**Hand-over after the visit to the mask shop: reticle storage box with hinged lid**

They keep photomasks between the mask shop, the storage cabinets and the exposure tools. Their present boxes rattle and shed dust, and they want a new one: one mask per box, lying flat. They expect to take 10,000 a year.

**What goes in.** A SEMI P1 6025 plate, 152 x 152 x 6.35 mm, 323 g, with a pellicle on its underside up to 149 x 122 mm and 6.5 mm tall. Both faces are out of bounds further than 5 mm from the edge. The plate may shift 1 mm sideways in total. It must stay seated at 2 g in any position, gravity included.

**Handling.** Operators wear gloves and lift the plate by two opposite edges. Opening must be deliberate: at least 5 N, but no finger should need more than 15 N. Once released, the lid must stay released when the fingers let go, with or without a mask. It must then stay open by itself while both hands hold the plate.

**Storage.** Each shelf place is 220 mm wide and 240 mm deep. Five full boxes stand on each other under 210 mm of headroom and must not slide apart. An empty box should weigh under 400 g.

**Surroundings.** Cleanroom, 18 to 25 °C. Dust must find no straight way in, but air pressure has to even out. Surfaces must be static dissipative to ANSI/ESD S541 (10^4 to 10^11 ohm). Ceiling light below 450 nm must not reach the plate from above, yet they want to see the plate without opening the box. Boxes are washed open and empty in deionised water with neutral detergent at 50 °C.

**Price.** 25 euros a box ex works, with tools spread over five years.

**Our means.** Usual for our trade: milling, sheet forming, plastics and rubber moulding, welding and joining, and a wash room. Suppliers cover springs, foam, films, and turned, stamped, headed and cast metal parts.

---

**A plate that may hardly be touched**

The plate weighs 3.2 N, so at 2 g it pulls 6.3 N away from its seat. The hold-down has to beat that without touching either face more than 5 mm from the edge.

Underneath, a running ledge is the obvious seat. But the pellicle reaches 74.5 mm from the centre and the plate's edge is at 76. Take off 0.4 mm of side play twice over and the plate's 0.4 mm chamfer, and about 0.3 mm of ledge is left on two sides. A square plate may go in either way round, so that rules a ledge out on all four. So I use eight small pips, two near each corner, 1.2 mm across and 2 mm inside the edge. They stand 64 mm along each side, past the end of the pellicle's 122 mm side. Eight guides leave about 0.4 mm a side. Their sloping tops catch a plate that comes down about 2 mm off at the sides and 3.5 mm off at front and back, though a 149 mm pellicle allows only 1.9 mm along its length before its frame meets a guide.

On top, a foam pad would press on the face and shed. Rigid stops would rattle or crush as soon as the mouldings are 0.2 mm out. I choose sprung noses with a 45 degree face that bears only on the plate's upper chamfer, 3 mm along the edge from each pip, so that the plate is hardly bent. Each nose is set 0.8 mm into the plate. Latch play and bowing shells take some of that, leaving perhaps 0.6 mm of bend. I estimate 2.1 N/mm, so 1.3 N a nose and about 10.5 N in all.

The leaf behind a nose is 1.6 mm thick and about 11 mm wide at the hub, 19 mm away. At the full 0.8 mm a nose takes 1.7 N, and that is 1.7 x 19 / (11 x 1.6² / 6) = 7 MPa, about 10 in the crotch. Polycarbonate should hold that for years with little creep, but it needs a test.

**Height, walls and material**

210 mm for five boxes allows 42 mm each. From below I need a 2.3 mm stacking recess, a 2.4 mm floor, 12.4 mm under the plate, the plate, 10.1 mm above it for the sprung leaves, and a 2.4 mm ceiling: 36 mm. A 2 mm ridge on the lid enters the next box's recess and stops it sliding.

At 10,000 boxes a year, injection moulding suits the price: even 200,000 euros of tools is 4 euros a box over five years. Thermoformed sheet has cheaper tools, but cannot form ribs, pips and latch teeth on one side of a wall.

Static-dissipative polycarbonate is stiff, transparent and stands the wash. The lid is amber against short-wave light; the base is clear, so the plate can be seen. Floors are 2.4 mm, side walls 2.1 to 2.2. With 3 mm throughout, floor and ceiling alone gain 0.6 mm x 72,000 mm² x 1.2 g/cm³ = 52 g and the sides some 15 g more, which takes a 350 g box over 400.

A rubber gasket would seal, but it would also hold a pressure difference, and it is one more thing to wash and buy. Instead the rims close in front of a lip 2.5 mm high with 0.3 mm of play. Dust has to turn corners; air gets through.

**Letting go without a jerk**

The noses push the lid up, and the latches carry a little over half of it, 5.6 N. With a plain snap that is pulled open, picking up a full box by the front of its lid is the same pull as opening it. That is not deliberate, and the snap lets go with a jolt. So I separate holding from releasing.

Two tongues moulded on the lid hook under fixed teeth in the base, with 0.8 mm of bite. A pad in front of each drives a plunger through a window and pushes the tongue back. The tongue is 2.2 mm thick at its root and 21.6 mm long to the tooth. With a mean 15 x 2 mm section its stiffness is 3 x 2,300 x 10 / 21.6³ = 6.8 N/mm, or 6 N at 0.9 mm. The pad's own leaf and friction bring it to about 8 N. A 3 mm tongue alone would need about 17 N.

After some 1 mm of travel the tooth is clear. The last 1 mm works a 40 degree bevel under the tongue's tip and lifts the lid by 1.0 / tan 40° = 1.2 mm, so it cannot catch again. This needs no help from the mask's springs. Ribs behind each pad stop it after 2 mm.

These parts rub, so each latch has its own shut cell: the base's lip turns in round it and a hood of the lid closes on top. Windows and wear stay outside the mask's room.

**A lid that lies down**

A lid that stops at 110 degrees invites a hand to lean on it: 10 N at the thumb bar, 209 mm from the axis, puts about 420 N on a stop 5 mm from it. I put the axis at half height, 19 mm, so the lid swings through 180 degrees and rests on the bench. The hinge cheeks run down to the bench as well, which brings the tipping edge almost under the axis.

Each hinge has three lugs of the lid in turn with three cheeks of the base, on a 3 mm stainless pin. The lugs' bores are 3.2 mm and sit 0.1 mm high, so all the play is above the pin and the springs cannot lift the rear of the shut lid.

**What gets its own mould**

The noses' leaves lie level, about 10 mm under the ceiling. Moulded with the lid they would be undercuts, so they become separate retainers. The corners differ only by a quarter turn, so one mould serves all four. The pads have the same trouble: the gap behind them is closed in by their guard frames. Both pads therefore go on one release bar, moulded flat.

That makes four moulds. The base has one front slide for windows, guards and pegs; the lid has two slides for the tongues' recesses. Side pins core all hinge bores, so nothing is machined. Walls have 2 degrees of draft, ribs 0.5. The hinge pins are headed from wire and knurled. No part is bought ready-made, and there are no screws, metal springs or grease. The plate is the customer's.

**Putting it together**

The release bar goes on the base's keys and its two pegs are heat-staked. Four retainers are pressed over the lid's pegs, whose crush ribs take up the play, and staked. The lugs are meshed with the cheeks, the pins pushed in from the sides, and their knurls sunk ultrasonically into the outer cheeks. Then the box is closed on a dummy plate, checked and washed.

**Check against the brief**

- Plate and pellicle: met; 12.4 mm under the plate for a 6.5 mm pellicle.
- Contact within 5 mm of the edge: met; 3 mm at worst, with the plate against a guide.
- Side play under 1 mm: 0.8 to 0.9 mm as drawn, but not yet shown with the tolerances of nest and plate. These must be added up, and the guides' faces set in the mould to suit.
- Seated at 2 g: open; about 10.5 N against 6.3 N as drawn, but mouldings 0.2 mm out leave 0.4 x 2.1 x 8 = 6.7 N, and creep takes more. The noses need more preload or the heights a closer tolerance; then to be tested.
- Lifting by two edges: met; 30 mm notches reach 5 mm below the plate.
- 5 to 15 N to open, and staying released: to be tested; about 8 N and 1.2 mm of lift.
- Lid stays open: met, flat on the bench.
- Shelf place: met, 200 x 216.4 mm over hinges and release bar.
- Five high: met, 4 x 36 + 38 = 182 mm. The lowest lid carries 4 x 6.6 = 26 N; I design for 35 N, to be tested.
- Mass: met, 350 g.
- Dust and pressure: the lip gives no straight path and is not airtight; particle count to be tested.
- Static, and light from above: to be tested on moulded parts.
- Seeing the plate: met, through the clear base.
- Wash at 50 °C: to be tested. Pockets drain when the shells are turned over.
- 25 euros: not costed; material, moulding, assembly and washing have to be added to the tools before release. One retainer shape, moulded springs, cored bores and no gasket serve it.

I accept some weak spots. The clear base lets short-wave light in from the sides and below. The open box needs 422 mm of bench. With a mask in, the rims stand about 0.15 mm apart at the front. The latch recess slopes by 12 degrees so that it still catches when mouldings vary, so its holding force leans partly on friction. Retainers and release bar are staked for good and are replaced with their shell. Alkalis and ketones craze polycarbonate. I claim no drop height.

design.py (build123d, millimetres) builds the pieces and their assembly, and ends with product, the parts list, where each made piece names the folder of its shop programs. Its other words: bodies: what moves as one, the first standing still; joins: how the copies of a body hold; joints: a tree, each at 0 in the pose drawn; after: joints that move first; holds_by: the pair that keeps a setting, or hand, or load; flexible: thin and springy; stops: copies that meet at the end of a range; order: each copy with the way it comes from, and how far; show: about six seconds of the product at work; set: formed after fitting; comes_out: pulls right out; prop: only held or worked on; bends: pressed aside as the other moves; limbs: a latch, tab or flap that bends as part of its piece; carries: the load of its use; yearly: how many are made in a year; spec: the ratings, loads, sizes and flows of such a product.

FILE: design.py
"""Hinged storage box for one 6025 reticle: clear base, amber lid, two push-to-release latches."""
from math import cos, degrees, pi, radians, sin, tan

from build123d import *


# Reticle and nest: SEMI P1 6025 plate, nest 0.8 over
MASK, MASK_T, MASK_R, MASK_CHAMFER, MASK_TOP = 152, 6.35, 2.5, 0.4, 23.5
NEST, SEAT_Z = MASK + 0.8, MASK_TOP - MASK_T
PIP_IN, PIP_AT, PIP_D, PIP_H = 74, 64, 1.2, 0.6  # 2 mm inside the edge, clear of a 149 x 122 pellicle

# Both shells; an inset is measured from the outline at the rim
SIZE, CORNER_R, WALL, RIB, THIN = 200, 21, 2.4, 1.5, 1.2
HALF = SIZE / 2
DRAFT, RIB_DRAFT, EDGE_R, COVE_R, ROOT_R = 2, 0.5, 2, 1, 0.5
WALL_INSET, ROOM_INSET = 1, 3
LIP_INSET, LIP_H, LIP_PLAY = 1.6, 2.5, 0.3  # dust joint: the rims close in front of a lip
STACK_INSET, STACK_H, STACK_PLAY, STACK_LEAD = 7, 2, 0.3, 0.6  # stacking register
IN_WALL = HALF - LIP_INSET  # where ribs and bosses root in the wall
PEG_D, PEG_HOLE, PEG_GRIP = 2, 2.1, 1.6  # pegs that are heat-staked over a floor PEG_GRIP thick
PEG_HEAD_D, PEG_HEAD_H, PUNCH_D = 3.6, 1, 4.4
CRUSH_D, CRUSH_TAPER = 2.4, 4  # crush ribs on the lid's pegs take up their play, so that a retainer cannot turn

# Base
RIM, BAND_Z, BUMPER_Z, STEP_Z = 20, 16, 11.5, 6
FOOT_INSET, BUMPER_INSET, BUMPER_FROM, SEAM_AT = 3.8, 0.5, 68, 29
SOLE_Y, SOLE_W, SOLE_T = -95, 31, 3.8
FLOOR_Z, LEDGE_Z = STACK_H + STACK_PLAY + WALL, STEP_Z + WALL
FENCE, FENCE_Z, RAIL_L, RAIL_Z = 155, 20, 140, 21.5
GUIDE_AT, GUIDE_Z, GUIDE_T, GUIDE_OUT, LEAD_IN = 57, 24, 2, 87, 3
END_GUIDE_Z, END_MOUTH = 25, 79.5
SIDE_RAIL_X, SIDE_RAIL_L, SIDE_RAIL_Z = 83.2, 146, 14
STUD_X, STUD_PITCH, STUD_L, STUD_W, STUD_Z = 85.5, 35, 7, 3, 18.5
NOTCH_W, NOTCH_Z = 30, 12  # room for a finger or a mask pick on each side
LOW_STUD_Z = 13.5  # the middle studs lie under that finger
BACK_RAIL_Y, RETURN_X, RETURN_L, POST_AT, POST_L = 84, 75, 8, 112, 5

# Lid, from its rim
LID_H, LID_BAND = 16, 5.3
CEILING = LID_H - WALL
FRAME_AT, FRAME_L, FRAME_H, HINGE_RIB_Y, BACK_BAR_Y = 84, 116, 2.5, 88, 90
TAB_Y, TAB_IN, TAB_OUT, TAB_DROP, TAB_T = 51, 80, 91, 4, 2
THUMB_W, THUMB_H, THUMB_OUT = 17, 5.2, 2.5

# Hinges: three lugs run on a pin in three cheeks; its head seats on the outer cheek, and its knurl is sunk there
# ultrasonically, like an insert, so that the polycarbonate flows round the teeth and does not craze
HINGE_X, HINGE_Y, HINGE_W = 55, 107, 16
HINGE_Z = (RIM + LID_H + STACK_H) / 2  # at half height, so that the open lid lies on the bench
PIN_D, KNURL_D, HEAD_D, HEAD_H, POINT, LUG_BORE = 3, 3.25, 5, 1.2, 1, 3.2
LUG_T, LUG_R, END_PLAY = 3, 4, 0.25
LUG_PITCH = (HINGE_W - LUG_T) / 2
CHEEK_T = LUG_PITCH - LUG_T - 2 * END_PLAY
LUG_BORE_Z = HINGE_Z - RIM + (LUG_BORE - PIN_D) / 2  # play lies over the pin, so the rims stay shut
TIP, NECK = -HINGE_W / 2, 1.5 * LUG_PITCH + CHEEK_T / 2
KNURL_FROM = NECK - CHEEK_T + 0.5
PIN_PROFILE = [(0, TIP), ((PIN_D - POINT) / 2, TIP), (PIN_D / 2, TIP + POINT), (PIN_D / 2, KNURL_FROM - 0.2),
               (KNURL_D / 2, KNURL_FROM), (KNURL_D / 2, NECK), (HEAD_D / 2, NECK), (HEAD_D / 2, NECK + HEAD_H - 0.4),
               (HEAD_D / 2 - 0.4, NECK + HEAD_H), (0, NECK + HEAD_H)]
AJAR = 33
OPEN = 180

# Latches: each works in a shut cell outside the dust joint, a pocket of the base under a hood of the lid
LATCH_X, CELL_W, CELL_L, CELL_R, POCKET_T = 52, 19.5, 14.8, 0.8, 2.7
TONGUE_Y, TONGUE_W, TONGUE_ROOT_W, TONGUE_T, TONGUE_DROP = -94.8, 14, 16, 2.2, 10
GUARD_W, GUARD_T = 23, 1.5
# A tooth stands in a recess of the tongue, whose floor slopes by DRAW and clears it by CATCH_PLAY when the rims meet
TOOTH_W, TOOTH_Z, TOOTH_H, LAND, BITE, RAMP = 4, 12, 4.5, 0.3, 0.8, 35
RECESS_W, RECESS_H, RECESS_D, DRAW, CATCH_PLAY = 5.2, 2.6, 1, 12, 0.15
RECESS_Z = TOOTH_Z - CATCH_PLAY - BITE * tan(radians(DRAW))
CAM, CAM_Z = 40, RECESS_Z - LAND  # the bevel of the tongue's tip, on which the plunger lifts the freed lid
WINDOW_W, WINDOW_IN, SILL_Z = 5, 6.6, 8.2

# Release bar: two blocks, and from each a leaf that carries a pad and its plunger
BAR_Z, LEAF_H = 13.5, 5
LEAF_T, LEAF_GAP = 1.4, 2.6
BLOCK_X, BLOCK_W, BLOCK_H, BLOCK_WALL = 24.5, 13, 6.5, 1.3
LEAF_ROOT = BLOCK_X + BLOCK_W / 2
PAD_W, PAD_H, PAD_TOP, GRIP_T, GRIP_H = 19, 10, 18, 1, 0.5
GRIPS = ((13.5, 8), (8, 5.5))
PLUNGER_W, PLUNGER_UNDER, PLUNGER_GAP, SILL_PLAY = 2.2, 1, 0.1, 0.2
LEAF_MID = (LEAF_ROOT + LATCH_X - PAD_W / 2) / 2
PAD_BEND, PAD_STOP_AT = 7.5, 8  # a pressed pad tilts so far about the middle of its leaf, onto two ribs
KEY_H, KEY_PLAY, DRAIN_W = 2, 0.1, 6

# Retainer: a hub and two tapered leaves, each with a finger; one shape for all corners
HUB_AT, HUB, HUB_R, PEG_AT = 85.5, 11, 2.5, 2.6
FINGER_IN, FINGER_END, FINGER_L, FINGER_W, FINGER_GAP = 77.3, 59.5, 7, 4, 2
# A 45 degree nose bears on the reticle's chamfer. The leaf lies level with it, so it rises without wiping
NOSE_AT, NOSE_T, NOSE_H, PRELOAD = 61, 2.2, 1.4, 0.8
ARM_T, CROTCH_AT, CROTCH_R = 1.6, 81, 6  # 1.7 N a finger at 7 MPa, 10 at the crotch; the box is washed open and empty
FLANGE = HUB + 2 * ROOT_R + 0.2
TOUCH_Z = MASK_TOP - MASK_CHAMFER / 2 - PRELOAD - RIM - CEILING  # from the ceiling, with the leaves free
ARM_Z = TOUCH_Z + NOSE_H

ALONG_Y, TO_FRONT = (0, 0, 90), (90, 0, 0)
UP = (Align.CENTER, Align.CENTER, Align.MIN)


def slab(inset, z0, z1):
    """The box's outline, set in by inset at z0 and drafted from there to z1."""
    with BuildPart() as body:
        with BuildSketch():
            RectangleRounded(SIZE - 2 * inset, SIZE - 2 * inset, CORNER_R - inset)
        extrude(amount=abs(z1 - z0), taper=DRAFT)
    return Pos(0, 0, z0) * Rot(180 if z1 < z0 else 0, 0, 0) * body.part


def fence(width, length, radius, z0, z1, thick=RIB):
    """A closed rib round a room of width x length, drafted from its root at z0 to its edge at z1."""
    high = abs(z1 - z0)
    root = thick + high * tan(radians(RIB_DRAFT))
    with BuildPart() as body:
        with BuildSketch():
            RectangleRounded(width + 2 * root, length + 2 * root, radius + root)
        extrude(amount=high, taper=RIB_DRAFT)
        with BuildSketch(Plane.XY.offset(high)):
            RectangleRounded(width, length, radius)
        extrude(amount=-high, taper=RIB_DRAFT, mode=Mode.SUBTRACT)
    return Pos(0, 0, z0) * Rot(180 if z1 < z0 else 0, 0, 0) * body.part


def fin(corners, thick, root):
    """A rib in the XZ plane through corners (x, z) or (x, z, radius), thickest at z = root and drafted from there."""
    xs, zs = [c[0] for c in corners], [c[1] for c in corners]
    with BuildPart() as body:
        with BuildSketch(Plane.XY.offset(root)):
            with Locations(((min(xs) + max(xs)) / 2, 0)):
                Rectangle(max(xs) - min(xs), thick)
        extrude(amount=max(zs) - min(zs) + 1, taper=RIB_DRAFT)
        mirror(about=Plane.XY.offset(root))
        with BuildSketch(Plane.XZ) as outline:
            Polygon(*zip(xs, zs), align=None)
            for x, z, radius in (c for c in corners if len(c) == 3):
                fillet(outline.vertices().sort_by_distance((x, z, 0))[0], radius)
        extrude(amount=thick, both=True, mode=Mode.INTERSECT)
    return body.part


def upright(start, end, top, radius=0.5, thick=RIB + 0.2):
    """A straight rib on the base's floor, with rounded shoulders."""
    return fin([(start, FLOOR_Z), (end, FLOOR_Z), (end, top, radius), (start, top, radius)], thick, FLOOR_Z)


def notch(width, bottom, thick):
    """What is cut from the top of ribs that lie within thick of each other."""
    return fin([(-width / 2, bottom, 0.5), (width / 2, bottom, 0.5), (width / 2 + 1, END_GUIDE_Z), (-width / 2 - 1, END_GUIDE_Z)],
               thick, END_GUIDE_Z)


def bevel(y, z, angle):
    """What is cut from both tongues or plungers: it lies behind a face through (y, z) that is turned by angle from upright."""
    with BuildPart() as cutter:
        Box(SIZE, TONGUE_T, 3 * TONGUE_T, align=(Align.CENTER, Align.MIN, Align.CENTER))
    return Pos(0, y, z) * Rot(angle, 0, 0) * cutter.part


def cell_walls(z0, z1, thick):
    """The walls round both latches, which are trimmed to the room of their shell."""
    return Part() + [Pos(x, -HALF) * fence(CELL_W, 2 * CELL_L, CELL_R, z0, z1, thick) for x in (-LATCH_X, LATCH_X)]


def peg(length, staked):
    """Stands on z = 0. Staked, it has a head at length; as moulded, it is plain, and longer by that head's volume."""
    with BuildPart() as head:
        Cylinder(PEG_HEAD_D / 2, PEG_HEAD_H, align=UP)
        fillet(head.edges().sort_by(Axis.Z)[-1], PEG_HEAD_H / 2)
    with BuildPart() as body:
        Cylinder(PEG_D / 2, length if staked else length + head.part.volume / (pi * PEG_D ** 2 / 4), align=UP)
        if staked:
            add(Pos(0, 0, length) * head.part)
    return body.part


def crush_ribs(staked):
    """Three tapered ribs along a peg that stands on z = 0. Once it is staked, its hole has flattened them."""
    with BuildPart() as ribs:
        with BuildSketch():
            RegularPolygon(CRUSH_D / 2, 3)
        extrude(amount=PEG_GRIP, taper=CRUSH_TAPER)
        if staked:
            Cylinder(PEG_HOLE / 2, PEG_GRIP, align=UP, mode=Mode.INTERSECT)
    return ribs.part


def swing(angle):
    """Where the lid lies when it is open by angle."""
    return Pos(0, HINGE_Y, HINGE_Z) * Rot(-angle, 0, 0) * Pos(0, -HINGE_Y, RIM - HINGE_Z)


def front(y):
    """A sketch plane at y that faces the front; its x and y are the box's x and z."""
    return Plane.XZ.offset(-y)


def pair(x, y=0):
    """A place left and right of the middle."""
    return Locations((-x, y), (x, y))


def sides(y, turns=(0, 180)):
    """Two places on each side wall, y before and behind its middle, with x pointing outward."""
    return Locations(*[Rot(0, 0, turn) * Pos(0, at) for turn in turns for at in (-y, y)])


def on(shapes, axis, at):
    """The edges or faces that lie at one place along an axis."""
    return shapes.filter_by_position(axis, at - 0.01, at + 0.01)


def make_window():
    """The opening under a latch tooth, through which the plunger works."""
    with BuildPart() as window:
        with BuildSketch(front(-HALF)):
            with Locations((0, TOOTH_Z + 0.05)):
                Rectangle(WINDOW_W, TOOTH_Z - SILL_Z + 0.1, align=(Align.CENTER, Align.MAX))
        extrude(amount=-WINDOW_IN, taper=RIB_DRAFT)
    return window.part


def make_base(staked=True):
    foot, edge, in_fence = HALF - FOOT_INSET - WALL, NEST / 2 - 0.1, (FENCE + RIB) / 2
    buttress = fin([(foot, 0), (HALF - FOOT_INSET + 1, 0, 1), (HALF - 0.6, STEP_Z), (HALF - 0.2, BAND_Z),
                    (foot, BAND_Z)], GUIDE_T, BAND_Z)
    guide = fin([(edge, FLOOR_Z), (GUIDE_OUT, FLOOR_Z), (GUIDE_OUT, SIDE_RAIL_Z + 2, 3), (GUIDE_OUT - 5, GUIDE_Z, 1.5),
                 (in_fence, GUIDE_Z, 1), (edge, GUIDE_Z - LEAD_IN)], GUIDE_T, FLOOR_Z)
    end_guide = fin([(edge, FLOOR_Z), (END_MOUTH + 0.6, FLOOR_Z), (END_MOUTH + 0.6, END_GUIDE_Z), (END_MOUTH, END_GUIDE_Z),
                     (edge, GUIDE_Z - LEAD_IN)], GUIDE_T, FLOOR_Z)
    seam = fin([(IN_WALL, STEP_Z), (HALF - 0.9, STEP_Z), (HALF - 0.2, BAND_Z), (IN_WALL, BAND_Z)], RIB, BAND_Z)
    nose, top = TONGUE_Y + BITE, TOOTH_Z + TOOTH_H
    tooth = fin([(-IN_WALL, TOOTH_Z - 1), (nose, TOOTH_Z - 1), (nose, TOOTH_Z + LAND),
                 (nose - (TOOTH_H - LAND) * tan(radians(RAMP)), top), (-IN_WALL, top)], TOOTH_W, TOOTH_Z)
    room = slab(ROOM_INSET, RIM + LIP_H, LEDGE_Z) + slab(FOOT_INSET + WALL, LEDGE_Z, FLOOR_Z)
    pockets = cell_walls(FLOOR_Z, RIM + LIP_H, POCKET_T) & room
    slit = Location((STUD_W, 0), 90) * notch(STUD_W, 0, 2 * STUD_W)
    stud, low_stud = (fence(STUD_W, STUD_L, 0.8, FLOOR_Z, z, THIN) - slit for z in (STUD_Z, LOW_STUD_Z))
    crown = HINGE_Z + LUG_R
    cheek = fin([(foot, STEP_Z + 1), (foot, 0), (HINGE_Y + 1, 0, 2), (HINGE_Y + LUG_R + 0.2, RIM), (HINGE_Y + LUG_R - 1, crown, 2),
                 (HINGE_Y - LUG_R + 1, crown, 2), (HINGE_Y - LUG_R - 0.5, RIM), (IN_WALL, RIM), (IN_WALL, STEP_Z + 1)], CHEEK_T, RIM)
    with BuildPart() as base:
        # Tray: corner bumpers, wall, rim band, lip and foot
        add(slab(BUMPER_INSET, BAND_Z, BUMPER_Z))
        Box(SIZE, 2 * BUMPER_FROM, 2 * RIM, mode=Mode.SUBTRACT)
        Box(2 * BUMPER_FROM, SIZE, 2 * RIM, mode=Mode.SUBTRACT)
        add([slab(WALL_INSET, BAND_Z, STEP_Z), slab(0, RIM, BAND_Z), slab(LIP_INSET, RIM, RIM + LIP_H), slab(FOOT_INSET, STEP_Z, 0)])
        fillet(base.edges().group_by(Axis.Z)[0], EDGE_R)
        with sides(BUMPER_FROM):
            add(buttress)
        with sides(SEAM_AT):
            add(seam)
        with pair(LATCH_X), pair((GUARD_W - GUARD_T) / 2):
            add(buttress, rotation=(0, 0, -90))
        with BuildSketch(Plane.XY.offset(STEP_Z)):
            with Locations((0, SOLE_Y)):
                Rectangle(SOLE_W, SOLE_T)
        extrude(amount=-STEP_Z, taper=DRAFT)
        add(room, mode=Mode.SUBTRACT)
        fillet(on(base.edges(), Axis.Z, FLOOR_Z), COVE_R)
        add(slab(STACK_INSET - STACK_PLAY, 0, STACK_H + STACK_PLAY), mode=Mode.SUBTRACT)

        # Nest: a fence, raised at front and back and notched there for the retainers; eight guides; eight supports
        add(fence(FENCE, FENCE, MASK_R + 1, FLOOR_Z, FENCE_Z))
        with GridLocations(0, 2 * in_fence, 1, 2):
            add(upright(-RAIL_L / 2, RAIL_L / 2, RAIL_Z, 1, RIB + 0.1))
        with GridLocations(2 * NOSE_AT, 2 * in_fence, 2, 2):
            add(notch(NOSE_T + 2, FENCE_Z - 0.5, 2 * RIB), mode=Mode.SUBTRACT)
        with sides(GUIDE_AT):
            add(guide)
        with sides(GUIDE_AT, (90, 270)):
            add(end_guide)
        with sides(PIP_AT, (0, 90, 180, 270)):
            add(upright(PIP_IN - 2, in_fence, SEAT_Z - PIP_H, thick=GUIDE_T + 0.2))
            with Locations((PIP_IN, 0, SEAT_Z - PIP_H / 2)):
                Cone(PIP_D / 2 + 0.3, PIP_D / 2, PIP_H)
        fillet(on(base.faces(), Axis.Z, FLOOR_Z).sort_by(SortBy.AREA)[-1].edges(), ROOT_R)

        # Floor stiffeners: corner posts, side rails with studs that are slit to drain, and a back rail that is tied to the hinges
        with PolarLocations(POST_AT, 4, 45):
            add(upright(-POST_L / 2, POST_L / 2, STUD_Z, 1, GUIDE_T))
        with pair(SIDE_RAIL_X):
            add(upright(-SIDE_RAIL_L / 2, SIDE_RAIL_L / 2, SIDE_RAIL_Z, 1), rotation=ALONG_Y)
        with pair((SIDE_RAIL_X + in_fence) / 2):
            add(notch(NOTCH_W, NOTCH_Z, SIDE_RAIL_X - in_fence + 2 * RIB), rotation=ALONG_Y, mode=Mode.SUBTRACT)
        with PolarLocations(STUD_X, 2):
            add(low_stud)
            with GridLocations(0, 2 * STUD_PITCH, 1, 2):
                add(stud)
        with Locations((0, BACK_RAIL_Y)):
            add(upright(-RETURN_X, RETURN_X, FENCE_Z))
        with pair(RETURN_X, BACK_RAIL_Y):
            add(upright(-RIB, RETURN_L, FENCE_Z + 1, 1), rotation=ALONG_Y)
        with pair(HINGE_X), pair(HINGE_W / 2):
            add(upright(BACK_RAIL_Y, IN_WALL - 0.5, RIM - 1), rotation=ALONG_Y)

        # Latch pockets: the rim and its lip turn in and run round them. In each, a tooth stands over the plunger's window
        add(pockets)
        with BuildSketch(Plane.XY.offset(RIM)):
            with pair(LATCH_X, -HALF):
                RectangleRounded(CELL_W + 2 * (THIN + LIP_PLAY), 2 * (CELL_L + THIN + LIP_PLAY), CELL_R + THIN + LIP_PLAY)
        extrude(amount=LIP_H, taper=-DRAFT, mode=Mode.SUBTRACT)
        with pair(LATCH_X):
            add(tooth, rotation=ALONG_Y)
            add(make_window(), mode=Mode.SUBTRACT)

        # Guards round the pads, notched for the leaves; stop ribs behind the pads; seats, keys and pegs for the release bar
        with BuildSketch(front(-HALF)) as guards:
            with pair(LATCH_X, (STEP_Z + RIM) / 2):
                Rectangle(GUARD_W, RIM - STEP_Z)
                Rectangle(GUARD_W - 2 * GUARD_T, RIM - STEP_Z - 2 * GUARD_T, mode=Mode.SUBTRACT)
            with Locations((0, BAR_Z)):
                Rectangle(2 * LATCH_X, LEAF_H + 1, mode=Mode.SUBTRACT)
        extrude(amount=LEAF_GAP + LEAF_T, taper=1)
        extrude(guards.sketch, amount=-LIP_INSET)
        with BuildSketch(front(-HALF)):
            with pair(LATCH_X, (STEP_Z + RIM) / 2):
                Rectangle(GUARD_W - 2 * GUARD_T, RIM - STEP_Z - 2 * GUARD_T)
        extrude(amount=-WALL_INSET, mode=Mode.SUBTRACT)
        for x in (LATCH_X - PAD_STOP_AT, LATCH_X + PAD_STOP_AT):
            travel = (x + RIB / 2 - LEAF_MID) * tan(radians(PAD_BEND))
            with BuildSketch(front(-IN_WALL)):
                with pair(x, PAD_TOP - PAD_H / 2):
                    Rectangle(RIB, PAD_H)
            extrude(amount=LIP_INSET + LEAF_GAP - travel, taper=RIB_DRAFT)
        with BuildSketch(front(-IN_WALL)):
            with pair(BLOCK_X, BAR_Z):
                RectangleRounded(BLOCK_W + 1, BLOCK_H + 1, 1)
        extrude(amount=LIP_INSET)
        with BuildSketch(front(-HALF)):
            with pair(BLOCK_X, BAR_Z):
                Rectangle(BLOCK_W - 2 * (BLOCK_WALL + KEY_PLAY), RIB)
                Rectangle(RIB, BLOCK_H - 2 * (BLOCK_WALL + KEY_PLAY))
        extrude(amount=KEY_H, taper=RIB_DRAFT)
        with Locations((0, -HALF, BAR_Z)), pair(BLOCK_X):
            add(peg(LEAF_GAP + PEG_GRIP, staked), rotation=TO_FRONT)

        # Hinge cheeks, which run down the wall to the foot like the other buttresses
        with pair(HINGE_X + LUG_PITCH / 2), GridLocations(LUG_PITCH, 0, 3, 1):
            add(cheek, rotation=ALONG_Y)
        with Locations((0, HINGE_Y, HINGE_Z)):
            Cylinder(PIN_D / 2, SIZE, rotation=(0, 90, 0), mode=Mode.SUBTRACT)
    return base.part


def make_lid(staked=True):
    axis_z, over_lip, w = HINGE_Z - RIM, LIP_H + 1, TONGUE_W / 2
    lug = fin([(IN_WALL + 0.4, 0), (HINGE_Y - LUG_R - 0.5, 0, 1), (HINGE_Y - LUG_R, axis_z - LUG_R, LUG_R - 0.2),
               (HINGE_Y + LUG_R, axis_z - LUG_R, LUG_R - 0.2), (HINGE_Y + LUG_R, 0), (IN_WALL, CEILING - 1)], LUG_T, 0)
    hinge_rib = fin([(HINGE_RIB_Y, CEILING), (HINGE_RIB_Y + 1, over_lip, 1), (IN_WALL, over_lip), (IN_WALL, CEILING)], RIB + 0.2, CEILING)
    tab = fin([(TAB_IN, CEILING), (TAB_IN, -TAB_DROP, 2), (TAB_OUT - 4, -TAB_DROP, 2), (TAB_OUT, over_lip, 2),
               (IN_WALL, over_lip), (IN_WALL, CEILING)], TAB_T, CEILING)
    tongue = fin([(-TONGUE_ROOT_W / 2, CEILING), (-w, 0), (1.5 - w, -TONGUE_DROP, 4), (w - 1.5, -TONGUE_DROP, 4), (w, 0),
                  (TONGUE_ROOT_W / 2, CEILING)], TONGUE_T, CEILING)
    room = slab(LIP_INSET - LIP_PLAY, 0, LIP_H + LIP_PLAY) + slab(ROOM_INSET, LIP_H + LIP_PLAY, CEILING)
    hoods = cell_walls(CEILING, 0, THIN) & room
    with BuildPart() as lid:
        # Tray with a rim band, a rebate for the base's lip, a stacking ridge, four stiffening ribs and a bar at the back
        add([slab(0, 0, LID_BAND), slab(WALL_INSET, LID_BAND, LID_H)])
        fillet(lid.edges().group_by(Axis.Z)[-1], EDGE_R + COVE_R)
        add(room, mode=Mode.SUBTRACT)
        fillet(on(lid.edges(), Axis.Z, CEILING), COVE_R)
        ridge = SIZE - 2 * (STACK_INSET + RIB)
        add(fence(ridge, ridge, CORNER_R - STACK_INSET - RIB, LID_H, LID_H + STACK_H))
        chamfer(lid.faces().sort_by(Axis.Z)[-1].outer_wire().edges(), STACK_LEAD)
        with BuildSketch(Plane.XY.offset(CEILING)):
            with PolarLocations(FRAME_AT, 4):
                SlotOverall(FRAME_L, RIB, rotation=90)
            with Locations((0, BACK_BAR_Y)):
                SlotOverall(THUMB_W, RIB)
        extrude(amount=-FRAME_H, taper=RIB_DRAFT)
        fillet([edge for root in on(lid.faces(), Axis.Z, CEILING)[0].inner_wires() for edge in root.edges()], ROOT_R)

        # Side tabs that come down beside the nest, and two pegs for each retainer
        with sides(TAB_Y):
            add(tab)
        with Locations((0, 0, CEILING)), PolarLocations(HUB_AT * 2 ** 0.5, 4, 45), GridLocations(0, 2 * PEG_AT, 1, 2):
            add(peg(PEG_GRIP, staked) + crush_ribs(staked), rotation=(180, 0, 0))

        # Latch tongues with a bevel and a recess; the hoods, whose edges close on the pockets like the rim; the thumb bar
        with pair(LATCH_X, TONGUE_Y + TONGUE_T / 2 - (CEILING + RIM - TOOTH_Z) * tan(radians(RIB_DRAFT))):
            add(tongue)
        fillet(on(lid.edges(), Axis.Z, CEILING).filter_by_position(Axis.Y, TONGUE_Y - 0.3, TONGUE_Y + TONGUE_T), ROOT_R)
        add(bevel(TONGUE_Y, CAM_Z - RIM, CAM + 180), mode=Mode.SUBTRACT)
        with BuildSketch(front(TONGUE_Y)) as recesses:
            with pair(LATCH_X, RECESS_Z + RECESS_H / 2 - RIM):
                Rectangle(RECESS_W, RECESS_H)
        extrude(amount=-RECESS_D, taper=DRAW, mode=Mode.SUBTRACT)
        extrude(recesses.sketch, amount=RECESS_D, mode=Mode.SUBTRACT)
        add(hoods)
        with BuildSketch():
            with Locations((0, -HALF - THUMB_OUT)):
                RectangleRounded(THUMB_W, THUMB_OUT + 1, 0.8, align=(Align.CENTER, Align.MIN))
        extrude(amount=THUMB_H, taper=DRAFT)

        # Hinge lugs, and the ribs behind them
        with pair(HINGE_X):
            with GridLocations(LUG_PITCH, 0, 3, 1):
                add(lug, rotation=ALONG_Y)
            with pair(LUG_PITCH):
                add(hinge_rib, rotation=ALONG_Y)
        with Locations((0, HINGE_Y, LUG_BORE_Z)):
            Cylinder(LUG_BORE / 2, SIZE, rotation=(0, 90, 0), mode=Mode.SUBTRACT)
    return lid.part


def make_release_bar():
    """The origin lies midway between the two faces that seat on the base."""
    with BuildPart() as bar:
        with BuildSketch(front(-LEAF_GAP)):
            Rectangle(2 * LATCH_X, LEAF_H)
            with pair(LATCH_X, PAD_TOP - PAD_H / 2 - BAR_Z):
                RectangleRounded(PAD_W, PAD_H, 1)
        extrude(amount=LEAF_T, taper=1)

        # Nested U-shaped grips on the pads, and a rib between the blocks
        with BuildSketch(front(-LEAF_GAP - LEAF_T)):
            for width, height in GRIPS:
                with pair(LATCH_X, PAD_TOP - BAR_Z):
                    RectangleRounded(width, 2 * height, 2)
                    RectangleRounded(width - 2 * GRIP_T, 2 * (height - GRIP_T), 2 - GRIP_T, mode=Mode.SUBTRACT)
            with Locations((0, PAD_TOP - BAR_Z - GRIP_T)):
                Rectangle(SIZE, PAD_H, align=(Align.CENTER, Align.MIN), mode=Mode.SUBTRACT)
            Rectangle(2 * BLOCK_X, RIB)
        extrude(amount=GRIP_H)

        # A deep web behind that rib, so that a thumb may lean on the bar
        with BuildSketch(front(-LEAF_GAP)):
            Rectangle(2 * BLOCK_X, RIB)
        extrude(amount=-LEAF_GAP, taper=RIB_DRAFT)

        # Hollow blocks that fit over the base's keys and pegs, and drain downward; the pegs' heads lie sunk in their faces
        with BuildSketch(front(-LEAF_GAP)):
            with pair(BLOCK_X):
                RectangleRounded(BLOCK_W, BLOCK_H, 0.8)
        extrude(amount=LEAF_GAP, both=True, taper=1)
        with BuildSketch(front(0)):
            with pair(BLOCK_X):
                Rectangle(BLOCK_W - 2 * BLOCK_WALL, BLOCK_H - 2 * BLOCK_WALL)
        extrude(amount=LEAF_GAP, taper=RIB_DRAFT, mode=Mode.SUBTRACT)
        with BuildSketch(front(0)):
            with pair(BLOCK_X, -BLOCK_H / 2):
                Rectangle(DRAIN_W, BLOCK_H)
        extrude(amount=LEAF_GAP, taper=DRAFT, mode=Mode.SUBTRACT)
        with Locations(front(-2 * LEAF_GAP)), pair(BLOCK_X):
            CounterBoreHole(PEG_HOLE / 2, PUNCH_D / 2, LEAF_GAP - PEG_GRIP)
        for x in (-LEAF_ROOT, LEAF_ROOT):
            fillet(bar.edges().filter_by(Axis.Z).sort_by_distance((x, -LEAF_GAP - LEAF_T, 0))[0], ROOT_R)

        # Plungers ride on the windows' sills. Their bevels push the tongues off the teeth, then lift the lid
        with BuildSketch(front(-LEAF_GAP)):
            with pair(LATCH_X, SILL_Z + SILL_PLAY - BAR_Z):
                RectangleRounded(PLUNGER_W, TOOTH_Z - SILL_Z - 2 * SILL_PLAY, 0.3, align=(Align.CENTER, Align.MIN))
        extrude(amount=-(LEAF_GAP + HALF + TONGUE_Y + PLUNGER_UNDER), taper=RIB_DRAFT)
        add(bevel(HALF + TONGUE_Y - PLUNGER_GAP, CAM_Z - BAR_Z, CAM), mode=Mode.SUBTRACT)
    return bar.part


def make_retainer():
    """Drawn free. The origin is the middle of the hub's face that seats on the lid's ceiling."""
    inner, end, crotch = FINGER_IN - HUB_AT, FINGER_END - HUB_AT, CROTCH_AT - HUB_AT
    touch, outer = (MASK - MASK_CHAMFER) / 2 - HUB_AT, inner + FINGER_W
    arm = [(inner, end + FINGER_L), (inner, end), (outer, end), (outer, end + FINGER_W), (FLANGE / 2, -HUB / 2), (FLANGE / 2, 0)]
    nose = fin([(touch - NOSE_H, ARM_Z), (touch + NOSE_H, TOUCH_Z - NOSE_H), (touch + NOSE_H + 1, TOUCH_Z - NOSE_H),
                (outer - THIN, ARM_Z - 1), (inner + THIN / 2, ARM_Z + 3), (touch - NOSE_H, ARM_Z + 0.6)], NOSE_T, ARM_Z)
    back, diagonal = Plane.XY.offset(ARM_Z), Plane((0, 0, 0), z_dir=(1, -1, 0))
    with BuildPart() as finger:
        # A channel that is open to the wall; in a fall it meets the ceiling before its leaf is overbent
        with BuildSketch(back):
            with Locations((inner + FINGER_W / 2, end + FINGER_L / 2)):
                Rectangle(FINGER_W, FINGER_L)
                with Locations((RIB, 0)):
                    Rectangle(FINGER_W, FINGER_L - 2 * RIB, mode=Mode.SUBTRACT)
        extrude(amount=-ARM_Z - FINGER_GAP, taper=1)
        with Locations((0, NOSE_AT - HUB_AT)):
            add(nose)
    with BuildPart() as retainer:
        with BuildSketch(back) as leaves:
            Polygon((crotch, crotch), *arm, *[(y, x) for x, y in reversed(arm)], align=None)
            fillet(leaves.vertices().sort_by_distance((crotch, crotch, 0))[0], CROTCH_R)
            RectangleRounded(FLANGE, FLANGE, HUB_R + (FLANGE - HUB) / 2)
        extrude(amount=-ARM_T, taper=1)
        add([finger.part, finger.part.mirror(diagonal)])

        # Hub, open on the same side as the lid for the staking tool and the rinse
        with BuildSketch(back):
            RectangleRounded(HUB, HUB, HUB_R)
        extrude(amount=-ARM_Z, taper=RIB_DRAFT)
        fillet(on(retainer.faces(), Axis.Z, ARM_Z).sort_by(SortBy.AREA)[-1].inner_wires()[0].edges(), ROOT_R)
        with BuildSketch(Plane.XY.offset(ARM_Z - ARM_T)):
            RectangleRounded(HUB - 2 * THIN, HUB - 2 * THIN, HUB_R - THIN)
        extrude(amount=ARM_T - ARM_Z - PEG_GRIP, taper=RIB_DRAFT, mode=Mode.SUBTRACT)
        with PolarLocations(PEG_AT, 2, -45):
            Hole(PEG_HOLE / 2, PEG_GRIP + 1)
    return retainer.part


def make_hinge_pin():
    """The origin is the middle of the hinge, and the head is at +z. The rolled knurl is drawn plain, over its teeth"""
    with BuildPart() as pin:
        with BuildSketch(Plane.XZ):
            Polygon(*PIN_PROFILE, align=None)
        revolve(axis=Axis.Z)
    return pin.part


def make_reticle():
    with BuildPart() as reticle:
        with BuildSketch():
            RectangleRounded(MASK, MASK, MASK_R)
        extrude(amount=MASK_T)
        chamfer(reticle.edges().filter_by(Plane.XY), MASK_CHAMFER)
    return reticle.part


if __name__ == "__main__":
    retainer, pin = make_retainer(), make_hinge_pin()
    assembly = Compound(children=[
        Location() * make_base(),  # Base-1
        swing(AJAR) * make_lid(),  # Lid-1
        Pos(0, -HALF, BAR_Z) * make_release_bar(),  # Release bar-1
        *[swing(AJAR) * Rot(0, 0, turn) * Pos(HUB_AT, HUB_AT, CEILING) * retainer for turn in (0, 90, 180, 270)],  # Retainer
        *[Pos(s * HINGE_X, HINGE_Y, HINGE_Z) * Rot(0, s * 90, 0) * pin for s in (-1, 1)],  # Hinge pin
        Pos(0, 0, SEAT_Z) * make_reticle(),  # Reticle-1
    ])

# A pad on its stop ribs bends a tongue by TONGUE_BEND. The tooth is clear at TONGUE_FREE, and the rest of the stroke lifts the lid
REACH, STROKE = RIM + CEILING - CAM_Z, (LATCH_X + PLUNGER_W / 2 - LEAF_MID) * sin(radians(PAD_BEND)) - PLUNGER_GAP
TONGUE_BEND, TONGUE_FREE = round(degrees(STROKE / REACH), 1), round(degrees((BITE + 0.1) / REACH), 1)
KICK = round(REACH * (TONGUE_BEND - TONGUE_FREE) / tan(radians(CAM)) / (HINGE_Y - TONGUE_Y), 2)
HANDS = {"left": -1, "right": 1}
TONGUES = {f"{hand} tongue": TONGUE_BEND for hand in HANDS}
FREED = dict.fromkeys(TONGUES, TONGUE_FREE)
PADS = {f"{hand} pad": PAD_BEND for hand in HANDS}
RETAINERS = [f"Retainer-{n}" for n in (1, 2, 3, 4)]
SHUT, WIDE = -AJAR, OPEN - AJAR

product = {
    "name": "Reticle storage box",
    "yearly": 10000,
    "pieces": {
        "Base": {"folder": "base", "material": "PC ESD", "finish": "clear", "set": True},
        "Lid": {"folder": "lid", "material": "PC ESD", "finish": "#e08a00 clear", "set": True},
        "Release bar": {"folder": "release_bar", "material": "PC ESD", "finish": "clear"},
        "Retainer": {"folder": "retainer", "material": "PC ESD", "finish": "#e08a00 clear", "flexible": True},
        "Hinge pin": {"folder": "hinge_pin", "material": "stainless steel 304", "finish": "stainless steel"},
        "Reticle": {"bought": "6025 reticle, chrome on fused silica", "material": "quartz glass", "finish": "#4a3c28 chrome",
                    "grams": 323, "prop": True}},
    "bodies": {"base": ["Base-1", "Release bar-1", "Hinge pin-1", "Hinge pin-2"], "lid": ["Lid-1", *RETAINERS], "reticle": ["Reticle-1"]},
    "joins": [["Base-1", "Release bar-1", "stake"], ["Hinge pin-1", "Base-1", "press"], ["Hinge pin-2", "Base-1", "press"],
              *[["Lid-1", name, "stake"] for name in RETAINERS]],
    "joints": [
        # The bench ends the swing. The tongues bend only in its last degree, by the teeth's ramps or the pads
        {"name": "lid", "type": "hinge", "on": "base", "moves": "lid", "at": [0, HINGE_Y, HINGE_Z], "axis": [-1, 0, 0],
         "range": [SHUT, WIDE], "holds_by": "posed", "after": TONGUES},
        # The reticle runs in no slide: it lies on the pips, and a hand lifts it out between the guides
        {"name": "reticle", "type": "slide", "on": "base", "moves": "reticle", "at": [0, 0, SEAT_Z], "axis": [0, 0, 1],
         "range": [0, 40], "comes_out": True, "holds_by": "hand", "after": {"lid": WIDE}}],
    "stops": [{"joint": "lid", "at": SHUT, "between": ["Lid-1", "Base-1"]},
              *[{"joint": pad, "at": PAD_BEND, "between": [pad, "Base-1"]} for pad in PADS]],
    # Tongues and leaves bend along their length, and a tongue moves only when its pad or tooth pushes it
    "limbs": [
        *[{"name": f"{hand} tongue", "of": "Lid-1", "axis": [1, 0, 0], "range": [0, TONGUE_BEND],
           "at": list((swing(AJAR) * Pos(s * LATCH_X, TONGUE_Y + TONGUE_T / 2, CEILING)).position),
           "box": [[s * LATCH_X - CELL_W / 2 + 1, TONGUE_Y - 0.5, -TONGUE_DROP - 1],
                   [s * LATCH_X + CELL_W / 2 - 1, TONGUE_Y + 2 * TONGUE_T, CEILING - COVE_R]]}
          for hand, s in HANDS.items()],
        *[{"name": f"{hand} pad", "of": "Release bar-1", "axis": [0, 0, s], "range": [0, PAD_BEND],
           "at": [s * LEAF_MID, -HALF - LEAF_GAP - LEAF_T / 2, BAR_Z],
           "box": [[s * (LEAF_MID + PAD_W) - PAD_W, -PAD_H, -PAD_H], [s * (LEAF_MID + PAD_W) + PAD_W, PAD_H, PAD_H]]}
          for hand, s in HANDS.items()]],
    "bends": [[name, "Reticle-1"] for name in RETAINERS],
    "order": [
        {"put": ["Base-1"]},
        {"put": ["Release bar-1"], "from": [0, -1, 0], "travel": 20},
        {"group": "lid", "steps": [{"put": ["Lid-1"]},
                                   {"put": RETAINERS, "from": [0, -sin(radians(AJAR)), -cos(radians(AJAR))], "travel": 30}]},
        {"put": ["@lid"], "from": [0, 0, 1], "travel": 40},
        {"put": ["Hinge pin-1"], "from": [-1, 0, 0], "travel": 60},
        {"put": ["Hinge pin-2"], "from": [1, 0, 0], "travel": 60},
        # The box is sold empty; its user lowers the reticle straight in, with the lid wide open
        {"put": ["Reticle-1"], "path": [[0, 0, 9], [0, -SIZE, 0]]}],
    "show": [
        {"move": {"lid": WIDE}, "seconds": 0.9},
        {"move": {"reticle": 35}, "seconds": 0.7},
        {"move": {"reticle": 0}, "seconds": 0.7},
        {"move": {"lid": SHUT + 1}, "seconds": 1.2},
        {"move": {"lid": SHUT + KICK, **FREED}, "seconds": 0.2},
        {"move": {"lid": SHUT}, "seconds": 0.2},
        {"move": dict.fromkeys(TONGUES, 0), "seconds": 0.3},
        {"move": PADS | TONGUES, "seconds": 0.6},
        {"move": {"lid": SHUT + KICK, **FREED}, "seconds": 0.2},
        {"move": {"lid": SHUT + 4}, "seconds": 0.3},
        {"move": {"lid": 0, **dict.fromkeys(PADS | TONGUES, 0)}, "seconds": 0.8}],
    # Five full boxes stand over the wall of the shut lid, at 1 MPa, and the rims hand their weight to the base
    "carries": [{"on": ["Base-1"], "newtons": 35}],
    "spec": {"mates": [["Base-1", "mask nest 152", [0, 0, SEAT_Z], [0, 0, 1]], ["Reticle-1", "mask 152"]],
             "size": [200, 216, None], "grams": 350, "range_c": [15, 60], "meets": ["deionised water"]},  # grams: empty
}
